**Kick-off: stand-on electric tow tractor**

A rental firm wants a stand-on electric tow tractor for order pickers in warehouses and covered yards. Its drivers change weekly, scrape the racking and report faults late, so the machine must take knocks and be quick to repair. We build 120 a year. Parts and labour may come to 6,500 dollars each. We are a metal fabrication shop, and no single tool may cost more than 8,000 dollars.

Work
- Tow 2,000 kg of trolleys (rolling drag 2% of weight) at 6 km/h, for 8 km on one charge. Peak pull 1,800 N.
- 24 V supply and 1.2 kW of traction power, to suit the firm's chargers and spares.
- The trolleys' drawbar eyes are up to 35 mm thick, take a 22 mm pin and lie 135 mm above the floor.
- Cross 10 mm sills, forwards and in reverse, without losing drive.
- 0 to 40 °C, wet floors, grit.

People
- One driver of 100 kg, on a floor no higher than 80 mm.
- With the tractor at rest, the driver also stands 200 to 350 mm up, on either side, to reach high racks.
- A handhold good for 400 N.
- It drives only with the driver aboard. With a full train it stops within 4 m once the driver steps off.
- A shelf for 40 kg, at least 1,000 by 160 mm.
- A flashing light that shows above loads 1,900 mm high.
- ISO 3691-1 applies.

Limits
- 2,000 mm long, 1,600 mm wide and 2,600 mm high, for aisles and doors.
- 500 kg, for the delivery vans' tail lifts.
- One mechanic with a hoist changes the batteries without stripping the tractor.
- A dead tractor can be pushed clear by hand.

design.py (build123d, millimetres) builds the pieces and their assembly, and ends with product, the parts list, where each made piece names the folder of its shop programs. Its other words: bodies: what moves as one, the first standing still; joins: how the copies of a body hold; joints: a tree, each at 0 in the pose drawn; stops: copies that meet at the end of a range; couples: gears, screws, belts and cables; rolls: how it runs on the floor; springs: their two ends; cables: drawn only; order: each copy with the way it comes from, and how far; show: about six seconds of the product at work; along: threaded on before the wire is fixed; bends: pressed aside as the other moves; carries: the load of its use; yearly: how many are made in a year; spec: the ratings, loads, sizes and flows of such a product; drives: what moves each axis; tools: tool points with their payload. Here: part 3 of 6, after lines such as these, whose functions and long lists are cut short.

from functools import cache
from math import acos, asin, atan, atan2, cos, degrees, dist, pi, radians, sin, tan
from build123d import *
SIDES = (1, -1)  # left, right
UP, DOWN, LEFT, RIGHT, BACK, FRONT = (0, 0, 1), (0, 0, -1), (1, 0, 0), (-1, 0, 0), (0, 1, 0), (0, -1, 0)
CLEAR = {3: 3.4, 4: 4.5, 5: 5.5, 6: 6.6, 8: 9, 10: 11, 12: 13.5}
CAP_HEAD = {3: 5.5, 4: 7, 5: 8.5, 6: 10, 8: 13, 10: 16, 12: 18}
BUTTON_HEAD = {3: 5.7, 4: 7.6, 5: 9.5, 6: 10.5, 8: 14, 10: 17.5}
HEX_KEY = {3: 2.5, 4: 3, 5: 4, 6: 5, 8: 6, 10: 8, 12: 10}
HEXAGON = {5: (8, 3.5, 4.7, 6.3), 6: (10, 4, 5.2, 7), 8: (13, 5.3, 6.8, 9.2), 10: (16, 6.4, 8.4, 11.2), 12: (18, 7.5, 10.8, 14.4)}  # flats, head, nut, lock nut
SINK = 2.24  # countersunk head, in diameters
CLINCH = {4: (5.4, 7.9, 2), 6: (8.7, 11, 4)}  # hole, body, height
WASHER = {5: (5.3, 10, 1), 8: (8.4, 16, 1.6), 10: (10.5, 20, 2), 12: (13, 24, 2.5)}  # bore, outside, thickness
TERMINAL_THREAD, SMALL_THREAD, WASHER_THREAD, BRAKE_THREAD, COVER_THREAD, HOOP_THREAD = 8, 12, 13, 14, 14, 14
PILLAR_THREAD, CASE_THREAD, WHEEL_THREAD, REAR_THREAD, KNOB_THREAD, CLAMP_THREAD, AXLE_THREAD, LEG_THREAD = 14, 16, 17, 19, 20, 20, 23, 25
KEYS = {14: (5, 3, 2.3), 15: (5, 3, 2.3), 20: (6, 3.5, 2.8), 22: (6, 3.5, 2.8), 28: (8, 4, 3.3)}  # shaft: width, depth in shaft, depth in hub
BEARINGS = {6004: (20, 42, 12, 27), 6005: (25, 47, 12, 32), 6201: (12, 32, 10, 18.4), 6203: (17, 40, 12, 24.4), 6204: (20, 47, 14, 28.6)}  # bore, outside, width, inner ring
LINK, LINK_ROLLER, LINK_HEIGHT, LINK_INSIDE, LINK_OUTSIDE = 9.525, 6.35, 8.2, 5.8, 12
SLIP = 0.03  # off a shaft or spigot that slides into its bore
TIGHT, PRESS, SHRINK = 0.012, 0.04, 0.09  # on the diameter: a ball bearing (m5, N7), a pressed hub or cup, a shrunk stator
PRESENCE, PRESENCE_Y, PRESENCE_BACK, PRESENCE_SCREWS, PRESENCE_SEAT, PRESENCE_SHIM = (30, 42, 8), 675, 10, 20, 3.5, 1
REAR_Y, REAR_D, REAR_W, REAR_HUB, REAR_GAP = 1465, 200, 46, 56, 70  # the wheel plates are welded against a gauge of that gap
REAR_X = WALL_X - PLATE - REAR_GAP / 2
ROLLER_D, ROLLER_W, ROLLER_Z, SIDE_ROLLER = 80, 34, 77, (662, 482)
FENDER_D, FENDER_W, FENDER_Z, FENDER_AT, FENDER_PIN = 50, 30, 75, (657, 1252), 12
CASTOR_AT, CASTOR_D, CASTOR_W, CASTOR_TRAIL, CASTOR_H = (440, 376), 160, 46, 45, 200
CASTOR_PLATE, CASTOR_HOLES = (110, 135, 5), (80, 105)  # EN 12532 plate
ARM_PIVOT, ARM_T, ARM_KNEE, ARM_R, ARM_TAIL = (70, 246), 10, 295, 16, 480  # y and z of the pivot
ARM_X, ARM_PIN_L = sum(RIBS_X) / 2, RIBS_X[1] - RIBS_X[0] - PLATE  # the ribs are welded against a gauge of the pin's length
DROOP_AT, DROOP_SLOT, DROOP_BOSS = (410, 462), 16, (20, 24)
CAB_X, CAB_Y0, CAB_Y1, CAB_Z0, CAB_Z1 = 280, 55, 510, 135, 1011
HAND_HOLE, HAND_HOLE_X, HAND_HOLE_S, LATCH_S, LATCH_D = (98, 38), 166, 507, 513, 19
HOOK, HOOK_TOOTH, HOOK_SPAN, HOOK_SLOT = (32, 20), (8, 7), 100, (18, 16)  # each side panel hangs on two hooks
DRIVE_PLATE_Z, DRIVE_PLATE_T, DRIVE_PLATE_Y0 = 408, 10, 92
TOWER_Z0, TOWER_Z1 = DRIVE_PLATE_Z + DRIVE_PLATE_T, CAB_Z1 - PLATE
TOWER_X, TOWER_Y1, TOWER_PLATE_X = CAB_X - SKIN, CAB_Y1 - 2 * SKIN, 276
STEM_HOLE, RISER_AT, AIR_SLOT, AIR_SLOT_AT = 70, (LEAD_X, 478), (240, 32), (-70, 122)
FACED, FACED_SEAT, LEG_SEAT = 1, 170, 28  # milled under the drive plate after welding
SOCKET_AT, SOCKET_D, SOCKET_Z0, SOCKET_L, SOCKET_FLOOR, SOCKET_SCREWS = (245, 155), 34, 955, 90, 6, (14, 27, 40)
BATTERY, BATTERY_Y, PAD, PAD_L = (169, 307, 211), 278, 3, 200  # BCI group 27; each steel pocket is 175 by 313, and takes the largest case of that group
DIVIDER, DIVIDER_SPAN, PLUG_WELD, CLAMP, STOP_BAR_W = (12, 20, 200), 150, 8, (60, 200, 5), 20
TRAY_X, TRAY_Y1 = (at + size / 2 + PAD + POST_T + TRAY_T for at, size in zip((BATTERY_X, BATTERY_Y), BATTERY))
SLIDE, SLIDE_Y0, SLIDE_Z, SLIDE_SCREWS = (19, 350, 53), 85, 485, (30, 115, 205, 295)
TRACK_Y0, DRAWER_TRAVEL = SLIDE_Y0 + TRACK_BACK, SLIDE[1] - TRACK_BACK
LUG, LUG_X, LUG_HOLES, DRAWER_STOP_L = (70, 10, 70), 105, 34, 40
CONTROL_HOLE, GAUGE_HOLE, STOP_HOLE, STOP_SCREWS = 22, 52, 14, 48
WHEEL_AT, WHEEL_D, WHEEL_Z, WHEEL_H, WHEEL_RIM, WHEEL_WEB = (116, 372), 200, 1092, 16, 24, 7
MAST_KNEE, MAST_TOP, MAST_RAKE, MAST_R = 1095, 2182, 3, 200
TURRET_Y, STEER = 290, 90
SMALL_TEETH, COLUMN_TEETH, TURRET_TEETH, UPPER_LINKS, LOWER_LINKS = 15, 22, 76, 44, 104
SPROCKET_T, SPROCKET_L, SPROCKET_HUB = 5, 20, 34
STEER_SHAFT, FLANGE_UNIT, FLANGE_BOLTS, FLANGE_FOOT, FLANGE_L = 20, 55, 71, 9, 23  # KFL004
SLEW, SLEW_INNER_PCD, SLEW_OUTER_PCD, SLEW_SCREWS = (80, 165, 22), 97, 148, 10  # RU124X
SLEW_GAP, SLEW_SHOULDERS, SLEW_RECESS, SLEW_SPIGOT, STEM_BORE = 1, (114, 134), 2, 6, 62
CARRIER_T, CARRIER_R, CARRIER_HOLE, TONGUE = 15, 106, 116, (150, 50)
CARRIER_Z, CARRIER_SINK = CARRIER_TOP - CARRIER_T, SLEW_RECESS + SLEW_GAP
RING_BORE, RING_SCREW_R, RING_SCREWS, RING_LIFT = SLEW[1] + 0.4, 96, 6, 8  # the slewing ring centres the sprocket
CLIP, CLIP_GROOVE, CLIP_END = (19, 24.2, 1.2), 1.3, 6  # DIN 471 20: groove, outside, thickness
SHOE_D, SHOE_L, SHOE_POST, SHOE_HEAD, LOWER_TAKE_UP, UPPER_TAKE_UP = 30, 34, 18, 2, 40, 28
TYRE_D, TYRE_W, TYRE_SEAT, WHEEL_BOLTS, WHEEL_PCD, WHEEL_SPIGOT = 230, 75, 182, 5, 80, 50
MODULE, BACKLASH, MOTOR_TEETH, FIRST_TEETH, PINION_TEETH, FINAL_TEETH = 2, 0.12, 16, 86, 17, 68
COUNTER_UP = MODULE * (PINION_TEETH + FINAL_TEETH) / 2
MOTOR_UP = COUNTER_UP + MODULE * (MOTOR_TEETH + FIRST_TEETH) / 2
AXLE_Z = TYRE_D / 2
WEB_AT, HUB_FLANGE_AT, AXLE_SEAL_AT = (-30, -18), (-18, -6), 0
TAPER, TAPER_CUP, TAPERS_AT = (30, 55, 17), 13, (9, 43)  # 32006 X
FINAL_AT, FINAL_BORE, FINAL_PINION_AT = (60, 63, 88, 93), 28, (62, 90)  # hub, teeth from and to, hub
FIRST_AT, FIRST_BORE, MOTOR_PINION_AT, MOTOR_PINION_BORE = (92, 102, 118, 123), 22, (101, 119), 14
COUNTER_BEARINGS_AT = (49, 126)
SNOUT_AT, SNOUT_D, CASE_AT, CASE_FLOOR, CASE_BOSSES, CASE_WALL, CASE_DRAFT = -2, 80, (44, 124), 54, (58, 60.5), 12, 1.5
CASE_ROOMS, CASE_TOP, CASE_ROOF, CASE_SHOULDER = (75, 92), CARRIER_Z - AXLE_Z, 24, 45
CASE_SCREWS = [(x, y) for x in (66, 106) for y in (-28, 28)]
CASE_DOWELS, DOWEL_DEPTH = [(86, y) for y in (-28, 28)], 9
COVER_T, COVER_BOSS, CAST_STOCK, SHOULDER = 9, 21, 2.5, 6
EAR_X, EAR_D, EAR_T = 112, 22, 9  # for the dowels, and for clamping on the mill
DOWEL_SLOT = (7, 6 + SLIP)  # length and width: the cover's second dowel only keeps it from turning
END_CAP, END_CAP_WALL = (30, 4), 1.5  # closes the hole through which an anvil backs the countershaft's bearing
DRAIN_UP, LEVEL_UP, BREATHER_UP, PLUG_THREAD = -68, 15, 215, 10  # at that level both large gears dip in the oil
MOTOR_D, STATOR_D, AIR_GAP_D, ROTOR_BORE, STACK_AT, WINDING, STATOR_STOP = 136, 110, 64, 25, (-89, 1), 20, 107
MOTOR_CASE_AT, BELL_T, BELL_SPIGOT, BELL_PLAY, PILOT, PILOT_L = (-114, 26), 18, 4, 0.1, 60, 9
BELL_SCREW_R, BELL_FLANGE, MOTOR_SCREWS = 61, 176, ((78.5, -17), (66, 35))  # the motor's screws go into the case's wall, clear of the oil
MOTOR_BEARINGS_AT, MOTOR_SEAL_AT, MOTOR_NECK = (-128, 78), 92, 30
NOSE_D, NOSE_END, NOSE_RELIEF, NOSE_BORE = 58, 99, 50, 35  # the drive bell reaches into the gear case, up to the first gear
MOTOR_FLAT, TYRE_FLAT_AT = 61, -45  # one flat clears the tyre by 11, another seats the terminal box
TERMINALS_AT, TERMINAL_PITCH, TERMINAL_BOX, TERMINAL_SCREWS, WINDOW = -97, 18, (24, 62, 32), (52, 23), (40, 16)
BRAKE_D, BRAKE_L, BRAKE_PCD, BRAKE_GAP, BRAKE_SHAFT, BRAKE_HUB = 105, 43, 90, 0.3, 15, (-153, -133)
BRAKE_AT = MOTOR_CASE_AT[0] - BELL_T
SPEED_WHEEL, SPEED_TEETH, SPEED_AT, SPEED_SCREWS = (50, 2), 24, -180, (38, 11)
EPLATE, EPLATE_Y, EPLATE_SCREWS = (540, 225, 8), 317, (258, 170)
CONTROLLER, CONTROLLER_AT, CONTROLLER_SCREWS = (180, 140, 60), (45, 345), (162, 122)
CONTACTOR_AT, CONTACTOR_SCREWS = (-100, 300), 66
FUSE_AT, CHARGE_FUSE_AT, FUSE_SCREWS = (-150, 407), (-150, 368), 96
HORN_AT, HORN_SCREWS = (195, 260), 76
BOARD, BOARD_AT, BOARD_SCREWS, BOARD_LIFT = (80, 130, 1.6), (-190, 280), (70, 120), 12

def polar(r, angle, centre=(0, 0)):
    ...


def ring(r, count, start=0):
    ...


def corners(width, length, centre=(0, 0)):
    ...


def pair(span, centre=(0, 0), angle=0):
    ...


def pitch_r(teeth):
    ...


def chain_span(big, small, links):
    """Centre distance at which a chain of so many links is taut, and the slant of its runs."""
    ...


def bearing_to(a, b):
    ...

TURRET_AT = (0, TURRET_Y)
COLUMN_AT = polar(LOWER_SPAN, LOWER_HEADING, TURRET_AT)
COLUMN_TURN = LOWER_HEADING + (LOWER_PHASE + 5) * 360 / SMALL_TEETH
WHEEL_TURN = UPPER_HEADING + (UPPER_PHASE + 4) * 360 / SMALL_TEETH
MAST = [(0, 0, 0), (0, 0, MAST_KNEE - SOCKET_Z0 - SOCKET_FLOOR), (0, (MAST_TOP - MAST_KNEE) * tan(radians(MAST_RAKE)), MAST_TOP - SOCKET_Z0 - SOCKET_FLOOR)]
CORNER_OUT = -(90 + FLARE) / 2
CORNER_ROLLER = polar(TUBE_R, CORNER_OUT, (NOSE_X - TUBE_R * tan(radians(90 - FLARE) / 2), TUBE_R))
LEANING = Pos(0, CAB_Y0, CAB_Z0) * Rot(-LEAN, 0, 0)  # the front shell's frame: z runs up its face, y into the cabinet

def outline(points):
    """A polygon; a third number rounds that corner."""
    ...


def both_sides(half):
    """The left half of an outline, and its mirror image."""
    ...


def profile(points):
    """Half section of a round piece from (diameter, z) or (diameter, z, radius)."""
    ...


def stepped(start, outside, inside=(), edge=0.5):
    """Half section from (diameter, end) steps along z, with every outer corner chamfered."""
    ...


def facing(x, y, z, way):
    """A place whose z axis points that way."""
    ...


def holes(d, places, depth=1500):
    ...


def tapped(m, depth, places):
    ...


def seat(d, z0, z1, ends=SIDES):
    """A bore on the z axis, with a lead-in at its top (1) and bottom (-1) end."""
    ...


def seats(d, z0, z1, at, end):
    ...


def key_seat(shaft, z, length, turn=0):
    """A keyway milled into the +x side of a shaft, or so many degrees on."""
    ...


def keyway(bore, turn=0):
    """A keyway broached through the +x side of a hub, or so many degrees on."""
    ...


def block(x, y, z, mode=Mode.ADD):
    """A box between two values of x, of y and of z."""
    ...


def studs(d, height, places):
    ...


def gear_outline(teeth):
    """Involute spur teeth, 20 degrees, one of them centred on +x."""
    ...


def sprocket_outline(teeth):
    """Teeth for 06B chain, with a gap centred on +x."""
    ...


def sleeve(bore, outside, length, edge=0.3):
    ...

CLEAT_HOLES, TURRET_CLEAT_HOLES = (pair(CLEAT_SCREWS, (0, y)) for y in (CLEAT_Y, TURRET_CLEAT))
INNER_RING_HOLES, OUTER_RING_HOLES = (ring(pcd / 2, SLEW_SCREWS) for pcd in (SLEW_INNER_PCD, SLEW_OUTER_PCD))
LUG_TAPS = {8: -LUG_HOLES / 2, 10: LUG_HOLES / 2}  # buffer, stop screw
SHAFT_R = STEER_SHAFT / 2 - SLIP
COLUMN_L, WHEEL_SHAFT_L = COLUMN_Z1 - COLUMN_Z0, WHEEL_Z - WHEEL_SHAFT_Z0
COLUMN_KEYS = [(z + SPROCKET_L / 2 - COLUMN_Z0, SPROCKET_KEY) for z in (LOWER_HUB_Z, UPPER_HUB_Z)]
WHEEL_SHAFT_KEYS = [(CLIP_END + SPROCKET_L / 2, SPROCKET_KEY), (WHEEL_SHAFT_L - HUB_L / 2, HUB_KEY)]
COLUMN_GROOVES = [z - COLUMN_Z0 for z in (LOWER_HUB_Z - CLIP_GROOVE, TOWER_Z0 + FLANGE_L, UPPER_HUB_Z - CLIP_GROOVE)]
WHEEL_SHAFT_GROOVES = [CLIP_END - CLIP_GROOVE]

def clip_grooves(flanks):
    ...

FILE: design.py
def make_column():
    with BuildPart() as part:
        revolve(stepped(0, [(2 * SHAFT_R, COLUMN_L)]), Axis.Z)
        clip_grooves(COLUMN_GROOVES)
        for z, length in COLUMN_KEYS:
            key_seat(STEER_SHAFT, z, length)
    return part.part


def make_wheel_shaft():
    with BuildPart() as part:
        revolve(stepped(0, [(2 * SHAFT_R, WHEEL_SHAFT_L)]), Axis.Z)
        clip_grooves(WHEEL_SHAFT_GROOVES)
        for z, length in WHEEL_SHAFT_KEYS:
            key_seat(STEER_SHAFT, z, length)
        tapped(8, WHEEL_THREAD, [(0, 0, WHEEL_SHAFT_L)])
    return part.part


@cache
def make_shaft_clip():
    """As it lies in its groove, open toward +x."""
    groove, outside, thickness = CLIP
    lugs = pair(5, (outside / 2 - 0.6, 0), 90)
    with BuildPart() as part:
        with BuildSketch():
            Circle(outside / 2)
            with Locations(*lugs):
                Circle(2)
                Circle(1, mode=Mode.SUBTRACT)
            Circle(groove / 2, mode=Mode.SUBTRACT)
            Rectangle(outside, 1, align=(Align.MIN, Align.CENTER), mode=Mode.SUBTRACT)
        extrude(amount=thickness)
    return part.part


SET_SCREW_Z = 14


@cache
def small_sprocket(teeth):
    with BuildPart() as part:
        extrude(sprocket_outline(teeth), amount=SPROCKET_T, dir=UP)
        studs(SPROCKET_HUB, SPROCKET_L, [(0, 0, 0)])
        holes(STEER_SHAFT, [(0, 0)])
        keyway(STEER_SHAFT)
        holes(5, [facing(0, SPROCKET_HUB / 2, SET_SCREW_Z, BACK)], SPROCKET_HUB / 2)
    return part.part


def make_turret_sprocket():
    with BuildPart() as part:
        extrude(sprocket_outline(TURRET_TEETH), amount=SPROCKET_T, dir=UP)
        holes(RING_BORE, [(0, 0)])
        holes(CLEAR[6], RING_HOLES)
    return part.part


def make_ring_spacer():
    return sleeve(CLEAR[6], 14, RING_LIFT)


def chain(big, small, links, phase):
    """Round a big sprocket on the origin and a small one on +x."""
    span, slant = chain_span(big, small, links)
    r0, r1 = pitch_r(big), pitch_r(small)
    wrap, run = big * (90 + slant) / 360, span * cos(radians(slant)) / LINK

    def roller(n):
        side, n = (1, n) if n <= links / 2 else (-1, links - n)
        if n <= wrap:
            x, y = polar(r0, 180 + n * 360 / big)
        elif n <= wrap + run:
            x, y = polar((n - wrap) * LINK, slant, polar(r0, slant - 90))
        else:
            x, y = polar(r1, (n - links / 2) * 360 / small, (span, 0))
        return x, side * y

    with BuildPart() as part:
        with BuildSketch() as band:
            for grow, mode in ((LINK_HEIGHT / 2, Mode.ADD), (-LINK_HEIGHT / 2, Mode.SUBTRACT)):
                a, b = [[polar(r + grow, s * (90 - slant), (x, 0)) for s in SIDES] for r, x in ((r0, 0), (r1, span))]
                with BuildLine():
                    ThreePointArc(a[0], (-r0 - grow, 0), a[1])
                    Line(a[1], b[1])
                    ThreePointArc(b[1], (span + r1 + grow, 0), b[0])
                    Line(b[0], a[0])
                make_face(mode=mode)
        extrude(amount=LINK_OUTSIDE / 2, both=True)
        extrude(band.sketch, amount=LINK_INSIDE / 2, both=True, mode=Mode.SUBTRACT)
        with Locations(*[roller(k + phase) for k in range(links)]):
            Cylinder(LINK_ROLLER / 2, LINK_INSIDE + 1)
    return part.part


@cache
def make_shoe_post():
    """Takes the bolt's clamping force, and keeps the shoe captive."""
    with BuildPart() as part:
        revolve(stepped(0, [(SHOE_POST, SHOE_L - SHOE_HEAD), (SHOE_D - 4, SHOE_L)], [(8.5, SHOE_L)], 0.3), Axis.Z)
    return part.part


def make_shoe_bolt():
    """Its square neck slides in the slot, so that the upper shoe is set from below with one spanner."""
    with BuildPart() as part:
        revolve(profile([*shank(8, 55), (8, 0), (20, 0), (20, 1), (10, 4.5, 8), (0, 4.5)]), Axis.Z)
        block((-4, 4), (-4, 4), (-4.5, 0))
    return part.part


def make_chain_shoe():
    return sleeve(SHOE_POST + 0.2, SHOE_D, SHOE_L - SHOE_HEAD - 0.3)


@cache
def make_flange_housing():
    with BuildPart() as part:
        with BuildSketch():
            Circle(FLANGE_UNIT / 2)
            with Locations(*pair(FLANGE_BOLTS)):
                Circle(9.5)
            make_hull()
        extrude(amount=FLANGE_FOOT)
        studs(FLANGE_UNIT - 5, 16, [(0, 0, 0)])
        holes(CLEAR[8], pair(FLANGE_BOLTS))
        holes(30.1, [(0, 0)])
    return part.part


COLLAR_Z = FLANGE_L - 3.5


@cache
def make_flange_insert():
    with BuildPart() as part:
        revolve(stepped(3, [(30, FLANGE_L)], [(STEER_SHAFT, FLANGE_L)]), Axis.Z)
        holes(5, [facing(0, 15, COLLAR_Z, BACK)], 15)
    return part.part


SLEW_SPLIT, SLEW_SINK = sum(SLEW_SHOULDERS) / 2, 5.4


def make_slew_outer():
    with BuildPart() as part:
        revolve(stepped(0, [(SLEW[1], SLEW[2])], [(SLEW_SPLIT + 0.1, SLEW[2])], 1), Axis.Z)
        with Locations(*[(x, y, SLEW[2]) for x, y in OUTER_RING_HOLES]):
            CounterBoreHole(CLEAR[5] / 2, 4.75, SLEW_SINK)
    return part.part


def make_slew_inner():
    with BuildPart() as part:
        revolve(stepped(0, [(SLEW_SPLIT, SLEW[2])], [(SLEW[0], SLEW[2])], 1), Axis.Z)
        holes(5, INNER_RING_HOLES)
    return part.part


def make_ring_seat():
    """Centres the inner ring in the drive plate's bore, and holds the outer ring clear. The cables pass its rounded lips; z = 0 lies on the ring."""
    low, high, flange, top = SLEW[0] - SLIP, STEM_HOLE - SLIP, SLEW_GAP + FACED, SLEW_GAP + DRIVE_PLATE_T + 2
    outside = [(low - 1, -SLEW_SPIGOT), (low, 0.5 - SLEW_SPIGOT), (low, 0), (SLEW_SHOULDERS[0], 0), (SLEW_SHOULDERS[0], flange), (high, flange), (high, top - 0.5), (high - 1, top)]
    with BuildPart() as part:
        revolve(profile([(STEM_BORE, -SLEW_SPIGOT, 3), *outside, (STEM_BORE, top, 3)]), Axis.Z)
        holes(CLEAR[5], INNER_RING_HOLES)
    return part.part


RING_HOLES, CARRIER_PILOT, CARRIER_CONE = ring(RING_SCREW_R, RING_SCREWS, 30), SLEW[1] + 2 * SLIP, SINK * 10 + 2 * CARRIER_SINK


@cache
def carrier_blank():
    """The gear case hangs under its tongue, whose edges meet the steering stops. The screws' heads lie below the slewing ring's seat."""
    reach, half = TONGUE
    with BuildPart() as part:
        with BuildSketch() as plan:
            Circle(CARRIER_R)
            Rectangle(reach, 2 * half, align=(Align.MIN, Align.CENTER))
            fillet(plan.vertices().filter_by(lambda v: abs(v.Y) > 1), 8)
        extrude(amount=CARRIER_T)
        holes(CARRIER_HOLE, [(0, 0)])
        with Locations(*[(x, y, CARRIER_T) for x, y in CASE_SCREWS]):
            CounterSinkHole(CLEAR[10] / 2, CARRIER_CONE / 2, counter_sink_angle=90)
        holes(6, RING_HOLES)
        holes(4, TURRET_CLEAT_HOLES)
    return part.part


def make_carrier():
    """A milled recess seats and centres the outer ring, and a relief clears the inner one."""
    blank = carrier_blank()
    with BuildPart() as part:
        add(blank)
        seats(CARRIER_PILOT, CARRIER_T - SLEW_RECESS, CARRIER_T, (0, 0), 1)
        holes(SLEW_SHOULDERS[1], [(0, 0, CARRIER_T)], CARRIER_SINK)
        holes(5, OUTER_RING_HOLES)
        holes(6, CASE_DOWELS)
    return part.part


# ================================================================ Drive unit. z is the station along the axle, y is up.
def case_outline(grow, top, corner):
    """Round the final gear, the first gear and the motor pinion, so far outside the room they need."""
    circles = [((0, 0), CASE_ROOMS[0] + grow), ((0, COUNTER_UP), CASE_ROOMS[1] + grow), ((CASE_SHOULDER, top - corner), corner)]
    circles += [((-CASE_SHOULDER, top - corner), corner), circles[1]]
    runs = []
    for (a, ra), (b, rb) in zip(circles, [*circles[1:], circles[0]]):
        out = bearing_to(a, b) - degrees(acos((ra - rb) / dist(a, b)))
        runs.append((polar(ra, out, a), polar(rb, out, b)))
    with BuildSketch() as sketch:
        with BuildLine():
            for (a, b), (c, _), (_, r) in zip(runs, [*runs[1:], runs[0]], [*circles[1:], circles[0]]):
                TangentArc(b, c, tangent=Line(a, b) % 1)
        make_face()
    return sketch.sketch


def case_rim():
    return case_outline(CASE_WALL, CASE_TOP + 4, 28)


def case_room():
    return case_outline(0, CASE_TOP - CASE_ROOF, 16)


RIM_LOW, RIM_MID = (r + CASE_WALL / 2 for r in CASE_ROOMS)
COVER_SCREWS = both_sides([polar(RIM_LOW, -65), polar(RIM_LOW, -15), polar(RIM_MID, 0, (0, COUNTER_UP)), (80, 170), (40, CASE_TOP - 12)])
COVER_DOWELS = pair(2 * EAR_X, (0, COUNTER_UP - 22))

MOTOR_HOLES = both_sides(MOTOR_SCREWS)
MOTOR_TAPS = [(x, MOTOR_UP + y) for x, y in MOTOR_HOLES]
CUP_SEAT = TAPER[1] - PRESS
AXLE_CORE = TAPER[1] - SHOULDER - 2 * CAST_STOCK  # hollows the snout up to a web under its riser
OIL_PLUGS = [(0, DRAIN_UP), (0, LEVEL_UP), (0, BREATHER_UP)]


def ears():
    with BuildSketch() as sketch:
        with Locations(*[(x - s * EAR_D / 4, y) for s, (x, y) in zip(SIDES, COVER_DOWELS)]):
            SlotOverall(1.5 * EAR_D, EAR_D)
    return sketch.sketch


def pad(places, d, z, height):
    """Round cast pads with ample draft."""
    with BuildSketch(Plane.XY.offset(z)) as feet:
        with Locations(*places):
            Circle(d / 2)
    extrude(feet.sketch, amount=height, taper=15)


@cache
def case_casting(stock):
    """The gear case as it leaves the sand, with so much stock on its machined faces."""
    face, back = CASE_AT[1] + stock, CASE_AT[0]
    with BuildPart() as part:
        extrude(Plane.XY.offset(CASE_AT[1]) * case_rim(), amount=back - CASE_AT[1], taper=CASE_DRAFT)
        fillet(part.edges().group_by(Axis.Z)[0], 4)
        extrude(Plane.XY.offset(CASE_AT[1]) * ears(), amount=-EAR_T, taper=2 * CASE_DRAFT)
        extrude(Plane.XY.offset(CASE_AT[1]) * case_room(), amount=CASE_FLOOR - CASE_AT[1], taper=CASE_DRAFT, mode=Mode.SUBTRACT)
        fillet(part.faces().filter_by(Plane.XY).sort_by(Axis.Z)[1].edges(), 4)
        revolve(profile([(0, SNOUT_AT - stock), (SNOUT_D - 0.05 * stock, SNOUT_AT - stock), (SNOUT_D + 3, back, 4), (SNOUT_D + 14, back), (SNOUT_D + 14, back + 1), (0, back + 1)]), Axis.Z)
        pad([(0, 0)], 72, CASE_FLOOR, CASE_BOSSES[0] - CASE_FLOOR)
        pad([(0, COUNTER_UP)], 58, CASE_FLOOR, CASE_BOSSES[1] - CASE_FLOOR)
        floor = part.faces().filter_by(Plane.XY).filter_by_position(Axis.Z, CASE_FLOOR - 0.1, CASE_FLOOR + 0.1)[0]
        fillet([edge for foot in floor.inner_wires() for edge in foot.edges()], 2)
        if stock:
            with BuildSketch(Plane.XY.offset(back)) as motor_face:
                add(case_outline(CASE_WALL - 7, CASE_TOP - 3, 21))
                with Locations((0, MOTOR_UP - MOTOR_FLAT - 4)):
                    RectangleRounded(BELL_FLANGE - 8, 2 * MOTOR_D, 20, align=(Align.CENTER, Align.MIN), mode=Mode.INTERSECT)
            extrude(motor_face.sketch, amount=-stock, taper=15)
            pad([(0, COUNTER_UP)], END_CAP[0] + 2 * SHOULDER, back, -stock)
            with BuildSketch(Plane.XY.offset(face)):
                add([case_rim(), ears()])
                add(case_room(), mode=Mode.SUBTRACT)
            extrude(amount=-stock)
            with BuildSketch(Plane.XY.offset(CASE_BOSSES[0])):
                Circle(AXLE_CORE / 2)
            extrude(amount=TAPERS_AT[0] - CASE_BOSSES[0], taper=CASE_DRAFT, mode=Mode.SUBTRACT)
            fillet(part.edges(Select.LAST).group_by(Axis.Z)[0], 4)
    return part.part


def make_gear_case():
    casting = case_casting(0)
    _, cup, width = TAPER
    with BuildPart() as part:
        add(casting)
        block((-100, 100), (CASE_TOP, CASE_TOP + 10), CASE_AT, Mode.SUBTRACT)
        holes(cup - SHOULDER, [(0, 0)])
        seats(CUP_SEAT, SNOUT_AT, TAPERS_AT[0] + width, (0, 0), -1)
        seats(CUP_SEAT, TAPERS_AT[1], CASE_BOSSES[0], (0, 0), 1)
        seats(BEARINGS[6004][1] - TIGHT, COUNTER_BEARINGS_AT[0], CASE_BOSSES[1], (0, COUNTER_UP), 1)
        holes(BEARINGS[6004][1] - SHOULDER, [(0, COUNTER_UP, COUNTER_BEARINGS_AT[0])], 1)
        seats(END_CAP[0], CASE_AT[0], COUNTER_BEARINGS_AT[0], (0, COUNTER_UP), -1)
        seats(PILOT, CASE_AT[0], CASE_FLOOR, (0, MOTOR_UP), -1)
        tapped(6, COVER_THREAD, [facing(x, y, CASE_AT[0], DOWN) for x, y in MOTOR_TAPS])
        tapped(6, COVER_THREAD, [(x, y, CASE_AT[1]) for x, y in COVER_SCREWS])
        holes(6, [(x, y, CASE_AT[1]) for x, y in COVER_DOWELS])
        tapped(10, CASE_THREAD, [facing(y, CASE_TOP, x, BACK) for x, y in CASE_SCREWS])
        holes(6, [facing(y, CASE_TOP, x, BACK) for x, y in CASE_DOWELS], DOWEL_DEPTH)
    return part.part


@cache
def cover_casting(stock):
    """z = 0 is the joint face."""
    with BuildPart() as part:
        for plan in (case_rim(), ears()):
            extrude(plan, amount=COVER_T, taper=2 * CASE_DRAFT)
        with BuildSketch(Plane.XY.offset(COVER_T)):
            with Locations((0, COUNTER_UP)):
                Circle(42)
        extrude(amount=COVER_BOSS - COVER_T, taper=15)
        fillet(part.edges(Select.LAST).filter_by(GeomType.CIRCLE), 3)
        if stock:
            extrude(case_rim() + ears(), amount=-stock)
    return part.part


COVER_SEAT = COUNTER_BEARINGS_AT[1] + BEARINGS[6004][2] + 0.2 - CASE_AT[1]


def make_gear_cover():
    casting = cover_casting(0)
    with BuildPart() as part:
        add(casting)
        block((-100, 100), (CASE_TOP, CASE_TOP + 10), (0, COVER_T), Mode.SUBTRACT)
        seats(BEARINGS[6004][1], 0, COVER_SEAT, (0, COUNTER_UP), -1)
        holes(BEARINGS[6004][1] - SHOULDER, [(0, COUNTER_UP, COVER_SEAT)], 1)
        holes(CLEAR[6], COVER_SCREWS)
        holes(6, COVER_DOWELS[:1])
        with BuildSketch():
            with Locations(COVER_DOWELS[1]):
                SlotOverall(*DOWEL_SLOT)
        extrude(amount=COVER_T, mode=Mode.SUBTRACT)
        holes(PLUG_THREAD, OIL_PLUGS)
    return part.part


AXLE_KEY, AXLE_KEY_TURNS, AXLE_SEAL, AXLE_WASHER = ((FINAL_AT[0] + FINAL_AT[3]) / 2 - 0.5, 28), (0, 180), 40, 7
COUNTER_KEY = ((FIRST_AT[0] + FIRST_AT[3]) / 2 - 0.5, 28)
PINION_KEY = (sum(MOTOR_PINION_AT) / 2, 14)
BRAKE_KEY = (sum(BRAKE_HUB) / 2, 16)
AXLE_END, MOTOR_SHAFT_ENDS = FINAL_AT[3] - 0.5, (SPEED_AT + 0.5, MOTOR_PINION_AT[1] - 0.5)
WHEEL_HOLES = ring(WHEEL_PCD / 2, WHEEL_BOLTS)
COUNTER_END = COUNTER_BEARINGS_AT[1] + BEARINGS[6004][2]


def make_axle():
    with BuildPart() as part:
        revolve(stepped(WEB_AT[0] + 4, [(WHEEL_SPIGOT - SLIP, HUB_FLANGE_AT[0]), (WHEEL_PCD + 22, HUB_FLANGE_AT[1]), (AXLE_SEAL, TAPERS_AT[0]), (TAPER[0] + TIGHT, FINAL_AT[0] - 0.5), (FINAL_BORE + PRESS, AXLE_END)]), Axis.Z)
        for turn in AXLE_KEY_TURNS:
            key_seat(FINAL_BORE, *AXLE_KEY, turn)
        tapped(10, AXLE_THREAD, [(0, 0, AXLE_END)])
        holes(10, WHEEL_HOLES)
    return part.part


def make_wheel_centre():
    with BuildPart() as part:
        revolve(stepped(-TYRE_W / 2, [(TYRE_SEAT, TYRE_W / 2)], [(TYRE_SEAT - 22, WEB_AT[0]), (WHEEL_SPIGOT, WEB_AT[1]), (TYRE_SEAT - 22, TYRE_W / 2)], 1), Axis.Z)
        holes(CLEAR[10], WHEEL_HOLES)
    return part.part


def make_drive_tyre():
    with BuildPart() as part:
        revolve(profile([(TYRE_SEAT, 1 - TYRE_W / 2), (TYRE_D, 3 - TYRE_W / 2, 5), (TYRE_D, TYRE_W / 2 - 3, 5), (TYRE_SEAT, TYRE_W / 2 - 1)]), Axis.Z)
    return part.part


@cache
def make_taper_cone():
    """With its rollers; the big end is at z = 0."""
    bore, _, width = TAPER
    with BuildPart() as part:
        revolve(profile([(bore, 0.8), (bore + 1.6, 0), (40, 0), (40, 2), (51.9, width - TAPER_CUP), (46.3, width - 1), (38, width - 1), (38, width), (bore, width)]), Axis.Z)
    return part.part


@cache
def make_taper_cup():
    _, outside, width = TAPER
    with BuildPart() as part:
        revolve(profile([(52, width - TAPER_CUP), (outside, width - TAPER_CUP), (outside, width - 0.8), (outside - 1.6, width), (46.4, width), (46.4, width - 1)]), Axis.Z)
    return part.part


def make_cone_spacer():
    """Faced to suit on assembly, for 0.02 to 0.05 of end play in the axle."""
    return sleeve(TAPER[0] + 0.2, 37, TAPERS_AT[1] - TAPERS_AT[0] - TAPER[2])


def end_washer(m, outside, thickness):
    """Countersunk for the screw in a shaft's end."""
    with BuildPart() as part:
        revolve(profile([(CLEAR[m], 0), (outside, 0), (outside, thickness), (SINK * m, thickness), (CLEAR[m], thickness - (SINK * m - CLEAR[m]) / 2)]), Axis.Z)
    return part.part


def make_axle_washer():
    return end_washer(10, 40, AXLE_WASHER)


def spur_gear(teeth, bore, hubs, z0, z1, keys=(0,)):
    """Teeth from z0 to z1 on a turned hub or shaft."""
    with BuildPart() as part:
        extrude(Plane.XY.offset(z0) * gear_outline(teeth), amount=z1 - z0, dir=UP, clean=False)
        revolve(hubs, Axis.Z, clean=False)
        if bore:
            span = part.part.bounding_box(optimal=False)
            add(seat(bore, round(span.min.Z, 1), round(span.max.Z, 1)), mode=Mode.SUBTRACT)
            for turn in keys:
                keyway(bore, turn)
    return part.part


def tip_d(teeth):
    return MODULE * (teeth + 2)


GEAR_HUB, LIGHTENING, LIGHTENING_HOLES = 42, 24, ring(52, 6, 30)


def counter_steps():
    bore, _, width, _ = BEARINGS[6004]
    return [(bore + TIGHT, COUNTER_BEARINGS_AT[0] + width), (26, FINAL_PINION_AT[0] + 1), (28, FIRST_AT[0]), (FIRST_BORE + PRESS, FIRST_AT[3] - 0.5), (bore + TIGHT, COUNTER_END)]


def make_final_gear():
    return spur_gear(FINAL_TEETH, FINAL_BORE, stepped(FINAL_AT[0], [(GEAR_HUB, FINAL_AT[3])]), *FINAL_AT[1:3], AXLE_KEY_TURNS)


def make_first_gear():
    gear = spur_gear(FIRST_TEETH, FIRST_BORE, stepped(FIRST_AT[0], [(GEAR_HUB, FIRST_AT[3])], edge=0.4), *FIRST_AT[1:3])
    with BuildPart() as part:
        add(gear, clean=False)
        holes(LIGHTENING, LIGHTENING_HOLES)
    return part.part


def make_motor_pinion():
    return spur_gear(MOTOR_TEETH, MOTOR_PINION_BORE, stepped(MOTOR_PINION_AT[0], [(24, MOTOR_PINION_AT[1])], edge=0), *MOTOR_PINION_AT)


def make_countershaft():
    shaft = spur_gear(PINION_TEETH, 0, stepped(COUNTER_BEARINGS_AT[0], counter_steps()), *FINAL_PINION_AT)
    with BuildPart() as part:
        add(shaft)
        key_seat(FIRST_BORE, *COUNTER_KEY)
    return part.part


def make_counter_spacer():
    return sleeve(20.2, 26, COUNTER_BEARINGS_AT[1] - FIRST_AT[3])


def make_pinion_washer():
    return end_washer(5, 22, 4)


def make_motor_shaft():
    rear, front = MOTOR_BEARINGS_AT
    steps = [(BRAKE_SHAFT - SLIP, BRAKE_HUB[1]), (BEARINGS[6203][0] + TIGHT, rear + BEARINGS[6203][2]), (23, STACK_AT[0]), (ROTOR_BORE + PRESS, STACK_AT[1]), (MOTOR_NECK, front)]
    steps += [(BEARINGS[6005][0] + TIGHT, MOTOR_PINION_AT[0]), (MOTOR_PINION_BORE - SLIP, MOTOR_SHAFT_ENDS[1])]
    with BuildPart() as part:
        revolve(stepped(MOTOR_SHAFT_ENDS[0], steps), Axis.Z)
        key_seat(MOTOR_PINION_BORE, *PINION_KEY)
        key_seat(BRAKE_SHAFT, *BRAKE_KEY)
        tapped(5, SMALL_THREAD, [(0, 0, MOTOR_SHAFT_ENDS[1]), facing(0, 0, MOTOR_SHAFT_ENDS[0], DOWN)])
    return part.part


MOTOR_BORE = STATOR_D - SHRINK
BELL_HOLES = ring(BELL_SCREW_R, 4, 45)
TERMINAL_HOLES = corners(*TERMINAL_SCREWS, (0, TERMINALS_AT))  # across the flat, and station
TERMINAL_FLAT_END = TERMINALS_AT + TERMINAL_BOX[2] / 2 + 1


def window(grow, x0, x1):
    """The opening from the winding to the terminal box, so much wider all round."""
    with BuildSketch(Plane.YZ.offset(x0)) as slot:
        with Locations((0, TERMINALS_AT)):
            SlotOverall(WINDOW[0] + 2 * grow, WINDOW[1] + 2 * grow)
    return Solid.extrude(slot.sketch.face(), (x1 - x0, 0, 0))


def make_motor_case():
    """Closed against the tyre's spray; its heat goes to the air and the gear case. Steel like the stator, so that the shrink fit holds when hot."""
    (z0, z1), across = MOTOR_CASE_AT, (-MOTOR_D / 2, MOTOR_D / 2)
    opening = window(0, AIR_GAP_D / 2, MOTOR_D / 2)
    with BuildPart() as part:
        revolve(stepped(z0, [(MOTOR_D, z1)], [(MOTOR_BORE, STACK_AT[1]), (STATOR_STOP, z1)]), Axis.Z)
        block(across, (-MOTOR_D, -MOTOR_FLAT), (TYRE_FLAT_AT, z1), Mode.SUBTRACT)
        block((MOTOR_FLAT, MOTOR_D), across, (z0, TERMINAL_FLAT_END), Mode.SUBTRACT)
        add(opening, mode=Mode.SUBTRACT)
        tapped(5, SMALL_THREAD, [(x, y, z1) for x, y in BELL_HOLES] + [facing(x, y, z0, DOWN) for x, y in BELL_HOLES])
        tapped(4, TERMINAL_THREAD, [facing(MOTOR_FLAT, y, z, LEFT) for y, z in TERMINAL_HOLES])
    return part.part


O_RING_AT, O_RING_CORD = CASE_AT[0] + 4.5, 2
O_RING_GROOVE = (PILOT - 3.2, O_RING_AT - 1.4, O_RING_AT + 1.4)  # for 56 x 2
BELL_SINK_D, BELL_SINK = 10, 6


def make_drive_bell():
    """Its nose carries the bearing 26 from the middle of the pinion's teeth. Its flange stands out beside the motor, so that the motor unscrews from outside. Flats clear the carrier and the tyre."""
    z0, z1, (_, outside, width, _) = MOTOR_CASE_AT[1], CASE_AT[0], BEARINGS[6005]
    root, low, high = O_RING_GROOVE
    outer = [(STATOR_STOP - BELL_PLAY, z0), (BELL_FLANGE, z1), (PILOT - SLIP, z1 + PILOT_L), (NOSE_D, NOSE_END)]
    inner = [(NOSE_RELIEF, MOTOR_BEARINGS_AT[1] - 1), (outside - TIGHT, MOTOR_BEARINGS_AT[1] + width), (NOSE_BORE, NOSE_END)]
    with BuildPart() as part:
        revolve(stepped(z0 - BELL_SPIGOT, outer, inner), Axis.Z)
        revolve(stepped(low, [(PILOT + 1, high)], [(root, high)], 0), Axis.Z, mode=Mode.SUBTRACT)
        for beyond in ((MOTOR_D / 2, BELL_FLANGE), (-BELL_FLANGE, -MOTOR_FLAT)):
            block((-BELL_FLANGE, BELL_FLANGE), beyond, (z0, z1), Mode.SUBTRACT)
        holes(CLEAR[6], MOTOR_HOLES)
        holes(CLEAR[5], BELL_HOLES)
        holes(BELL_SINK_D, [(x, y, z1) for x, y in BELL_HOLES], BELL_SINK)
    return part.part


BRAKE_HOLES = ring(BRAKE_PCD / 2, 3, 90)
WAVE_WASHER = 1


def make_brake_bell():
    """Grey iron: the brake's lining runs on its outer face."""
    z1 = MOTOR_CASE_AT[0]
    with BuildPart() as part:
        revolve(stepped(BRAKE_AT, [(MOTOR_D, z1), (MOTOR_BORE - BELL_PLAY, z1 + BELL_SPIGOT)], [(30, MOTOR_BEARINGS_AT[0] - WAVE_WASHER), (BEARINGS[6203][1], z1 + BELL_SPIGOT)]), Axis.Z)
        holes(CLEAR[5], BELL_HOLES)
        tapped(5, BRAKE_THREAD, [facing(x, y, BRAKE_AT, DOWN) for x, y in BRAKE_HOLES])
    return part.part


def make_stator():
    z0, z1 = STACK_AT
    with BuildPart() as part:
        revolve(stepped(z0, [(STATOR_D, z1)], [(AIR_GAP_D + 0.6, z1)]), Axis.Z)
    return part.part


@cache
def make_winding():
    with BuildPart() as part:
        revolve(profile([(AIR_GAP_D + 5, 0), (STATOR_D - 10, 0), (STATOR_D - 6, WINDING, 7), (AIR_GAP_D + 5, WINDING, 7)]), Axis.Z)
    return part.part


def make_rotor():
    z0, z1 = STACK_AT
    with BuildPart() as part:
        revolve(stepped(z0 - 8, [(AIR_GAP_D - 2, z0), (AIR_GAP_D, z1), (AIR_GAP_D - 2, z1 + 8)], [(40, z0), (ROTOR_BORE, z1), (40, z1 + 8)]), Axis.Z)
    return part.part


TERMINAL_TOP, TERMINAL_ROOF, GLAND_L = MOTOR_FLAT + TERMINAL_BOX[0], 6, 6
TERMINAL_STUDS = [k * TERMINAL_PITCH for k in (1, 0, -1)]
GLAND_AT = (MOTOR_FLAT + TERMINAL_BOX[0] / 2, TERMINAL_BOX[1] / 2, TERMINALS_AT)


def make_terminal_block():
    """A hollow box whose collar lines the window. The winding's tails end on the inner ends of its studs."""
    _, width, length = TERMINAL_BOX
    collar, way, room = window(-0.2, MOTOR_FLAT - 4, MOTOR_FLAT), window(-1.2, MOTOR_FLAT - 4, MOTOR_FLAT + 3), window(2, MOTOR_FLAT + 3, TERMINAL_TOP - TERMINAL_ROOF)
    tops = [facing(TERMINAL_TOP, y, TERMINALS_AT, LEFT) for y in TERMINAL_STUDS]
    with BuildPart() as part:
        block((MOTOR_FLAT, TERMINAL_TOP), (-width / 2, width / 2), (TERMINALS_AT - length / 2, TERMINALS_AT + length / 2))
        add(collar)
        add([way, room], mode=Mode.SUBTRACT)
        holes(CLEAR[4], [facing(TERMINAL_TOP, y, z, LEFT) for y, z in TERMINAL_HOLES])
        studs(12, 5, tops)
        studs(6, 16, tops)
        studs(10, GLAND_L, [facing(*GLAND_AT, BACK)])
    return part.part


LINING, ARMATURE = 7, 6
BRAKE_BACK = BRAKE_AT - BRAKE_L
SPEED_HOLES, RELEASE_HOLES = [(s * SPEED_SCREWS[1], -SPEED_SCREWS[0]) for s in SIDES], pair(BRAKE_PCD)


def make_brake_magnet():
    """Coil body with its three adjusting sleeves."""
    face = BRAKE_AT - LINING - ARMATURE - BRAKE_GAP
    with BuildPart() as part:
        revolve(stepped(BRAKE_BACK, [(BRAKE_D, face)], [(34, face)], 1), Axis.Z)
        studs(9, BRAKE_AT - face, [(x, y, face) for x, y in BRAKE_HOLES])
        holes(CLEAR[5], BRAKE_HOLES + RELEASE_HOLES)
        holes(4, [(x, y, BRAKE_BACK) for x, y in SPEED_HOLES], 10)
    return part.part


def make_brake_armature():
    """Screwed home, the two release screws draw it off the lining against its springs, and the tractor can be pushed without power."""
    with BuildPart() as part:
        revolve(stepped(BRAKE_AT - LINING - ARMATURE, [(BRAKE_D, BRAKE_AT - LINING)], [(40, BRAKE_AT - LINING)]), Axis.Z)
        holes(9.1, BRAKE_HOLES)
        holes(5, RELEASE_HOLES)
    return part.part


def make_brake_disc():
    with BuildPart() as part:
        revolve(profile([(BRAKE_SHAFT, BRAKE_HUB[0]), (28, BRAKE_HUB[0]), (28, BRAKE_AT - LINING), (77, BRAKE_AT - LINING), (77, BRAKE_AT), (54, BRAKE_AT), (54, BRAKE_HUB[1]), (BRAKE_SHAFT, BRAKE_HUB[1])]), Axis.Z)
        keyway(BRAKE_SHAFT)
    return part.part


def make_brake_sleeve():
    return sleeve(BRAKE_SHAFT + 0.1, 22, BRAKE_HUB[0] - SPEED_AT)


def make_speed_wheel():
    d, thickness = SPEED_WHEEL
    with BuildPart() as part:
        with BuildSketch():
            Circle(d / 2)
            with PolarLocations(d / 2, SPEED_TEETH):
                Rectangle(7, 3, mode=Mode.SUBTRACT)
        extrude(amount=thickness)
        holes(CLEAR[5], [(0, 0)])
    return part.part


def make_speed_sensor():
    with BuildPart() as part:
        block((-17, 17), (-SPEED_SCREWS[0] - 7, -SPEED_SCREWS[0] + 6), (BRAKE_BACK - 5, BRAKE_BACK))
        block((-5, 5), (-SPEED_SCREWS[0] - 7, -SPEED_WHEEL[0] / 2 - 1), (BRAKE_BACK - 11, BRAKE_BACK))
        holes(CLEAR[4], SPEED_HOLES)
    return part.part


@cache
def lip_seal(shaft, outside):
    with BuildPart() as part:
        revolve(profile([(shaft + 2, 0), (outside, 0), (outside, 7), (outside - 3, 7), (outside - 3, 2), (shaft + 5, 2), (shaft + 4, 6), (shaft, 6), (shaft, 4.5)]), Axis.Z)
    return part.part


def make_end_cap():
    """Driven in flush with the case, its open side toward the oil."""
    d, width = END_CAP
    with BuildPart() as part:
        revolve(stepped(0, [(d, width)], [(0, END_CAP_WALL), (d - 2 * END_CAP_WALL, width)]), Axis.Z)
    return part.part


def make_o_ring():
    with BuildPart() as part:
        Torus((O_RING_GROOVE[0] + O_RING_CORD) / 2, O_RING_CORD / 2)
    return part.part


@cache
def oil_plug(cap):
    with BuildPart() as part:
        with BuildSketch():
            RegularPolygon(7, 6, major_radius=False)
        extrude(amount=5)
        studs(PLUG_THREAD, 8, [(0, 0, -8)])
        if cap:
            studs(12, cap, [(0, 0, 5)])
    return part.part


# ================================================================ Electrics
EPLATE_TAPS = {6: corners(*CONTROLLER_SCREWS, CONTROLLER_AT), 3: corners(*BOARD_SCREWS, BOARD_AT)}
EPLATE_TAPS[5] = [*pair(CONTACTOR_SCREWS, CONTACTOR_AT, 90), *pair(FUSE_SCREWS, FUSE_AT), *pair(FUSE_SCREWS, CHARGE_FUSE_AT), *pair(HORN_SCREWS, HORN_AT, 90)]
EPLATE_HOLES = corners(2 * EPLATE_SCREWS[0], EPLATE_SCREWS[1], (0, EPLATE_Y))
UNIT_FOOT = 4


def make_electrics_plate():
    with BuildPart() as part:
        with BuildSketch():
            RectangleRounded(*EPLATE[:2], 6)
            with Locations(*corners(2 * (TOWER_X - HOOK[0] - 3) + HOOK_SLOT[0], HOOK_SPAN)):  # for the side panels' hooks
                RectangleRounded(*HOOK_SLOT, 2, mode=Mode.SUBTRACT)
        extrude(amount=EPLATE[2])
        for d, places in (*EPLATE_TAPS.items(), (CLEAR[6], EPLATE_HOLES)):
            holes(d, [(x, y - EPLATE_Y) for x, y in places])
    return part.part


def make_interface_board():
    with BuildPart() as part:
        with BuildSketch():
            RectangleRounded(*BOARD[:2], 3)
        extrude(amount=BOARD[2])
        holes(3.2, corners(*BOARD_SCREWS))
    return part.part


def make_board_spacer():
    return sleeve(CLEAR[3], 7, BOARD_LIFT)


POSTS_X, POST_Y, POST_TOP, SIGNAL_Y = (-56, -28, 0, 28, 56), 45, 72, -42  # controller: B+, B-, U, V, W


def make_controller():
    width, length, height = CONTROLLER
    with BuildPart() as part:
        with BuildSketch():
            RectangleRounded(width, length, 8)
        extrude(amount=10)
        with BuildSketch(Plane.XY.offset(10)):
            RectangleRounded(width - 36, length - 6, 10)
        extrude(amount=height - 10, taper=2)
        holes(CLEAR[6], corners(*CONTROLLER_SCREWS))
        studs(16, POST_TOP - height, [(x, POST_Y, height) for x in POSTS_X])
        block((-48, 2), (SIGNAL_Y - 12, SIGNAL_Y + 12), (height, POST_TOP))
    return part.part


def footed(width, length, screws):
    """The mounting foot of a small unit, with two holes along x."""
    with BuildSketch() as sketch:
        RectangleRounded(length, width, 4)
        with Locations(*pair(screws)):
            Circle(CLEAR[5] / 2, mode=Mode.SUBTRACT)
    return sketch.sketch


CONTACTOR_H, FUSE_H, HORN_H, STUD_SPAN = 85, 32, 38, 30


def make_contactor():
    with BuildPart() as part:
        extrude(footed(40, CONTACTOR_SCREWS + 14, CONTACTOR_SCREWS), amount=UNIT_FOOT)
        studs(40, 45, [(0, 0, 0)])
        block((-25, 25), (-20, 20), (45, CONTACTOR_H - 12))
        studs(8, 12, [(x, y, CONTACTOR_H - 12) for x, y in pair(STUD_SPAN)])
    return part.part


@cache
def fuse_holder():
    with BuildPart() as part:
        extrude(footed(30, FUSE_SCREWS + 16, FUSE_SCREWS), amount=UNIT_FOOT)
        block((-40, 40), (-15, 15), (0, 16))
        block((-16, 16), (-11, 11), (16, 25))
        studs(8, FUSE_H - 16, [(x, y, 16) for x, y in pair(2 * STUD_SPAN)])
    return part.part


def make_horn():
    with BuildPart() as part:
        extrude(footed(24, HORN_SCREWS + 14, HORN_SCREWS), amount=UNIT_FOOT)
        revolve(profile([(0, 0), (40, 0), (40, 16), (62, 20), (62, HORN_H - 6, 3), (24, HORN_H), (0, HORN_H)]), Axis.Z)
    return part.part


CONTROL_DEPTH = 45


@cache
def panel_control(neck, bezel, button):
    """A round unit through the console or the rear panel, whose outer face is z = 0."""
    with BuildPart() as part:
        revolve(stepped(-CONTROL_DEPTH, [(neck - 3, -14), (neck, 0), (bezel, 4), (button, 9)], edge=1), Axis.Z)
    return part.part


def make_key_switch():
    body = panel_control(CONTROL_HOLE, 30, 18)
    with BuildPart() as part:
        add(body)
        extrude(Plane.YZ * outline([(-4, 8), (4, 8), (11, 18, 4), (11, 34, 6), (-11, 34, 6), (-11, 18, 4)]), amount=1.5, both=True)
    return part.part


STOP_DEPTH, STOP_STROKE, STOP_STEM = 70, 6, 52  # the knob stands higher than the key
AUXILIARY, AUXILIARY_AT = (12, 28, 30), (-38, 0, -46)


def make_stop_switch():
    """Under the top plate, whose underside is z = 0. The plunger opens both the power pole and the auxiliary contact on its side."""
    with BuildPart() as part:
        block((-32, 32), (-22, 22), (12 - STOP_DEPTH, 0))
        with Locations(AUXILIARY_AT):
            Box(*AUXILIARY, align=(Align.CENTER, Align.CENTER, Align.MIN))
        studs(8, 12, [(x, y, -STOP_DEPTH) for x, y in pair(STUD_SPAN)])
        holes(5, pair(STOP_SCREWS), 10)
        holes(10.1, [(0, 0)], 20 + STOP_STROKE)
    return part.part


def make_stop_plunger():
    with BuildPart() as part:
        revolve(stepped(-20, [(10, STOP_STEM), (8, STOP_STEM + 10)]), Axis.Z)
    return part.part


def make_stop_knob():
    with BuildPart() as part:
        revolve(profile([(8, 0), (26, 0), (44, 10), (44, 20, 8), (0, 20), (0, 13), (8, 13)]), Axis.Z)
    return part.part


def presence_foot():
    """Plan of the sensor, whose screws lie on the x axis."""
    width, length, _ = PRESENCE
    with BuildSketch() as sketch:
        with Locations((0, PRESENCE_BACK - length / 2)):
            RectangleRounded(width, length, 2)
        with Locations(*pair(PRESENCE_SCREWS)):
            Circle(CLEAR[4] / 2, mode=Mode.SUBTRACT)
    return sketch.sketch


def make_presence_sensor():
    """Senses at its front end, where the treadle stands 9 above it, and 1.9 when trodden. It is sure to see steel at 4, and sure to let go at 7."""
    height = PRESENCE[2]
    with BuildPart() as part:
        extrude(presence_foot(), amount=height)
        holes(CAP_HEAD[4] + 1, [(x, y, height) for x, y in pair(PRESENCE_SCREWS)], height - PRESENCE_SEAT)
    return part.part


def make_presence_shim():
    """None to three lie under the sensor, as many as bring it within 1.5 to 2.5 of the trodden treadle."""
    with BuildPart() as part:
        extrude(presence_foot(), amount=PRESENCE_SHIM)
    return part.part


# ================================================================ Standard parts
def socket_drive(key, top, depth):
    with BuildSketch(Plane.XY.offset(top)) as hexagon:
        RegularPolygon(key / 2, 6, major_radius=False)
    extrude(hexagon.sketch, amount=-depth, mode=Mode.SUBTRACT)


def shank(m, length):
    tip = min(0.6, 0.12 * m)
    return [(0, -length), (m - 2 * tip, -length), (m, tip - length)]


@cache
def cap_screw(m, length):
    head = CAP_HEAD[m]
    with BuildPart() as part:
        revolve(profile([*shank(m, length), (m, 0), (head, 0), (head, 0.9 * m), (0.9 * head, m), (0, m)]), Axis.Z)
        socket_drive(HEX_KEY[m], m, 0.55 * m)
    return part.part


@cache
def button_screw(m, length):
    head, height = BUTTON_HEAD[m], 0.55 * m
    with BuildPart() as part:
        revolve(profile([*shank(m, length), (m, 0), (head, 0), (head, 0.15 * height), (0.9 * head, 0.4 * height), (0.45 * head, height), (0, height)]), Axis.Z)
        socket_drive(0.6 * m, height, 0.6 * height)
    return part.part


@cache
def sunk_screw(m, length):
    with BuildPart() as part:
        revolve(profile([*shank(m, length), (m, (1 - SINK) * m / 2), (SINK * m, 0), (0, 0)]), Axis.Z)
        socket_drive(0.6 * m, 0, 0.4 * m)
    return part.part


@cache
def hex_screw(m, length):
    with BuildPart() as part:
        revolve(profile([*shank(m, length), (m, 0), (0, 0)]), Axis.Z)
        with BuildSketch():
            RegularPolygon(HEXAGON[m][0] / 2, 6, major_radius=False)
        extrude(amount=HEXAGON[m][1])
    return part.part


@cache
def set_screw(m, length):
    with BuildPart() as part:
        revolve(profile([*shank(m, length), (m, 0), (0, 0)]), Axis.Z)
        socket_drive(m / 2, 0, 0.39 * m)
    return part.part


@cache
def hex_nut(m, flats, height, collar=0):
    with BuildPart() as part:
        with BuildSketch():
            RegularPolygon(flats / 2, 6, major_radius=False)
        extrude(amount=height)
        if collar:
            studs(0.9 * flats, collar, [(0, 0, 0)])
        holes(m, [(0, 0)])
    return part.part


def washer(m):
    return sleeve(*WASHER[m], 0)


def plain_nut(m):
    flats, _, height, _ = HEXAGON[m]
    return hex_nut(m, flats, height)


def lock_nut(m):
    flats, _, height, collar = HEXAGON[m]
    return hex_nut(m, flats, height, collar)


@cache
def clinch_nut(m):
    hole, body, height = CLINCH[m]
    with BuildPart() as part:
        revolve(stepped(-0.9, [(hole, 0), (body, height)], [(m, height)], 0), Axis.Z)
    return part.part


@cache
def dowel(d, length):
    with BuildPart() as part:
        revolve(stepped(0, [(d, length)], edge=0.6), Axis.Z)
    return part.part


@cache
def key(shaft, length):
    """A parallel key as it lies in the +x side of its shaft, centred on z = 0."""
    width, depth, _ = KEYS[shaft]
    with BuildPart() as part:
        with BuildSketch(Plane.YZ.offset(shaft / 2 - depth)):
            SlotOverall(length, width, rotation=90)
        extrude(amount=min(width, 7))
    return part.part


def ring_section(half, width):
    return profile([*half, *[(d, width - z) for d, z in reversed(half)]])


@cache
def inner_ring(number):
    bore, _, width, split = BEARINGS[number]
    with BuildPart() as part:
        revolve(ring_section([(bore, 0.6), (bore + 1.2, 0), (split, 0), (split, width / 3), (split - 0.7, width / 3)], width), Axis.Z)
    return part.part


@cache
def outer_ring(number):
    """With its balls and seals."""
    _, outside, width, split = BEARINGS[number]
    race = width / 3 + 0.04
    with BuildPart() as part:
        revolve(ring_section([(split - 0.6, race), (split + 0.1, race), (split + 0.1, 0.3), (outside - 6, 0.3), (outside - 6, 0), (outside - 1.2, 0), (outside, 0.6)], width), Axis.Z)
    return part.part


# ================================================================ Where each copy stands
FLIP = Rot(180, 0, 0)
ACROSS = Rot(90, 0, 0)  # a plate stands across the vehicle, its thickness toward the front
ALONG = Location(Plane.YZ)  # a plate stands along it, its thickness toward +x
MESH = Rot(0, 0, 90 / PINION_TEETH)  # brings the countershaft's gap over the final gear's tooth
TURRET = Pos(*TURRET_AT)
AXLE = Pos(0, TURRET_Y, AXLE_Z) * ALONG
COUNTER = AXLE * Pos(0, COUNTER_UP) * MESH
MOTOR = AXLE * Pos(0, MOTOR_UP)
ROTOR = MOTOR * Rot(0, 0, 270 - 180 / MOTOR_TEETH + (90 - 90 / PINION_TEETH) * FIRST_TEETH / MOTOR_TEETH)  # brings the motor pinion's gap to the first gear's tooth
COLUMN = Pos(*COLUMN_AT) * Rot(0, 0, COLUMN_TURN)
WHEEL = Pos(*WHEEL_AT) * Rot(0, 0, WHEEL_TURN)
LATCH = LEANING * Pos(0, 0, LATCH_S) * ACROSS
BEACON = Pos(SOCKET_AT[0], SOCKET_AT[1] + MAST[2][1], MAST_TOP) * Rot(-MAST_RAKE, 0, 0)
HALVES = [Rot(0, 0, 0), Rot(0, 180, 0)]
ROLLERS = [Pos(s * x, y) * Rot(0, 0, 90 - s * (90 - out)) for s in SIDES for (x, y), out in ((CORNER_ROLLER, CORNER_OUT), (SIDE_ROLLER, 0))]
FENDERS = [Pos(s * FENDER_AT[0], FENDER_AT[1]) for s in SIDES]
CASTORS = [Pos(s * CASTOR_AT[0], CASTOR_AT[1]) for s in SIDES]
CASTOR_WHEELS = [c * Pos(0, CASTOR_TRAIL, CASTOR_D / 2) * ALONG for c in CASTORS]

PILLARS = [c * Pos(x, y) for c in CASTORS for x, y in corners(*CASTOR_HOLES)]
ARM_EYES = [Pos(s * ARM_X, *ARM_PIVOT) * ALONG for s in SIDES]
DROOP_STOPS = [Pos(s * DROOP_AT[0], DROOP_AT[1]) for s in SIDES]
REAR_WHEELS = [Pos(s * REAR_X, REAR_Y, REAR_D / 2) * ALONG for s in SIDES]
SOCKETS = [Pos(s * SOCKET_AT[0], SOCKET_AT[1], SOCKET_Z0) * Rot(0, 0, 90 - 90 * s) for s in SIDES]
RUNNERS, TRACKS = ([Pos(s * TRAY_X, y, SLIDE_Z) * half for s, half in zip(SIDES, HALVES)] for y in (SLIDE_Y0, TRACK_Y0))
BUFFERS_X, DRAWER_STOPS_X = ([s * (LUG_X + x) for s in SIDES] for x in LUG_TAPS.values())
DIVIDERS = pair(DIVIDER_SPAN, (0, BATTERY_Y), 90)
FLANGE_UNITS = [(COLUMN_AT, Pos(0, 0, TOWER_Z0)), (COLUMN_AT, Pos(0, 0, TOWER_Z1) * FLIP), (WHEEL_AT, Pos(0, 0, CAB_Z1)), (WHEEL_AT, Pos(0, 0, TOWER_Z1) * FLIP)]
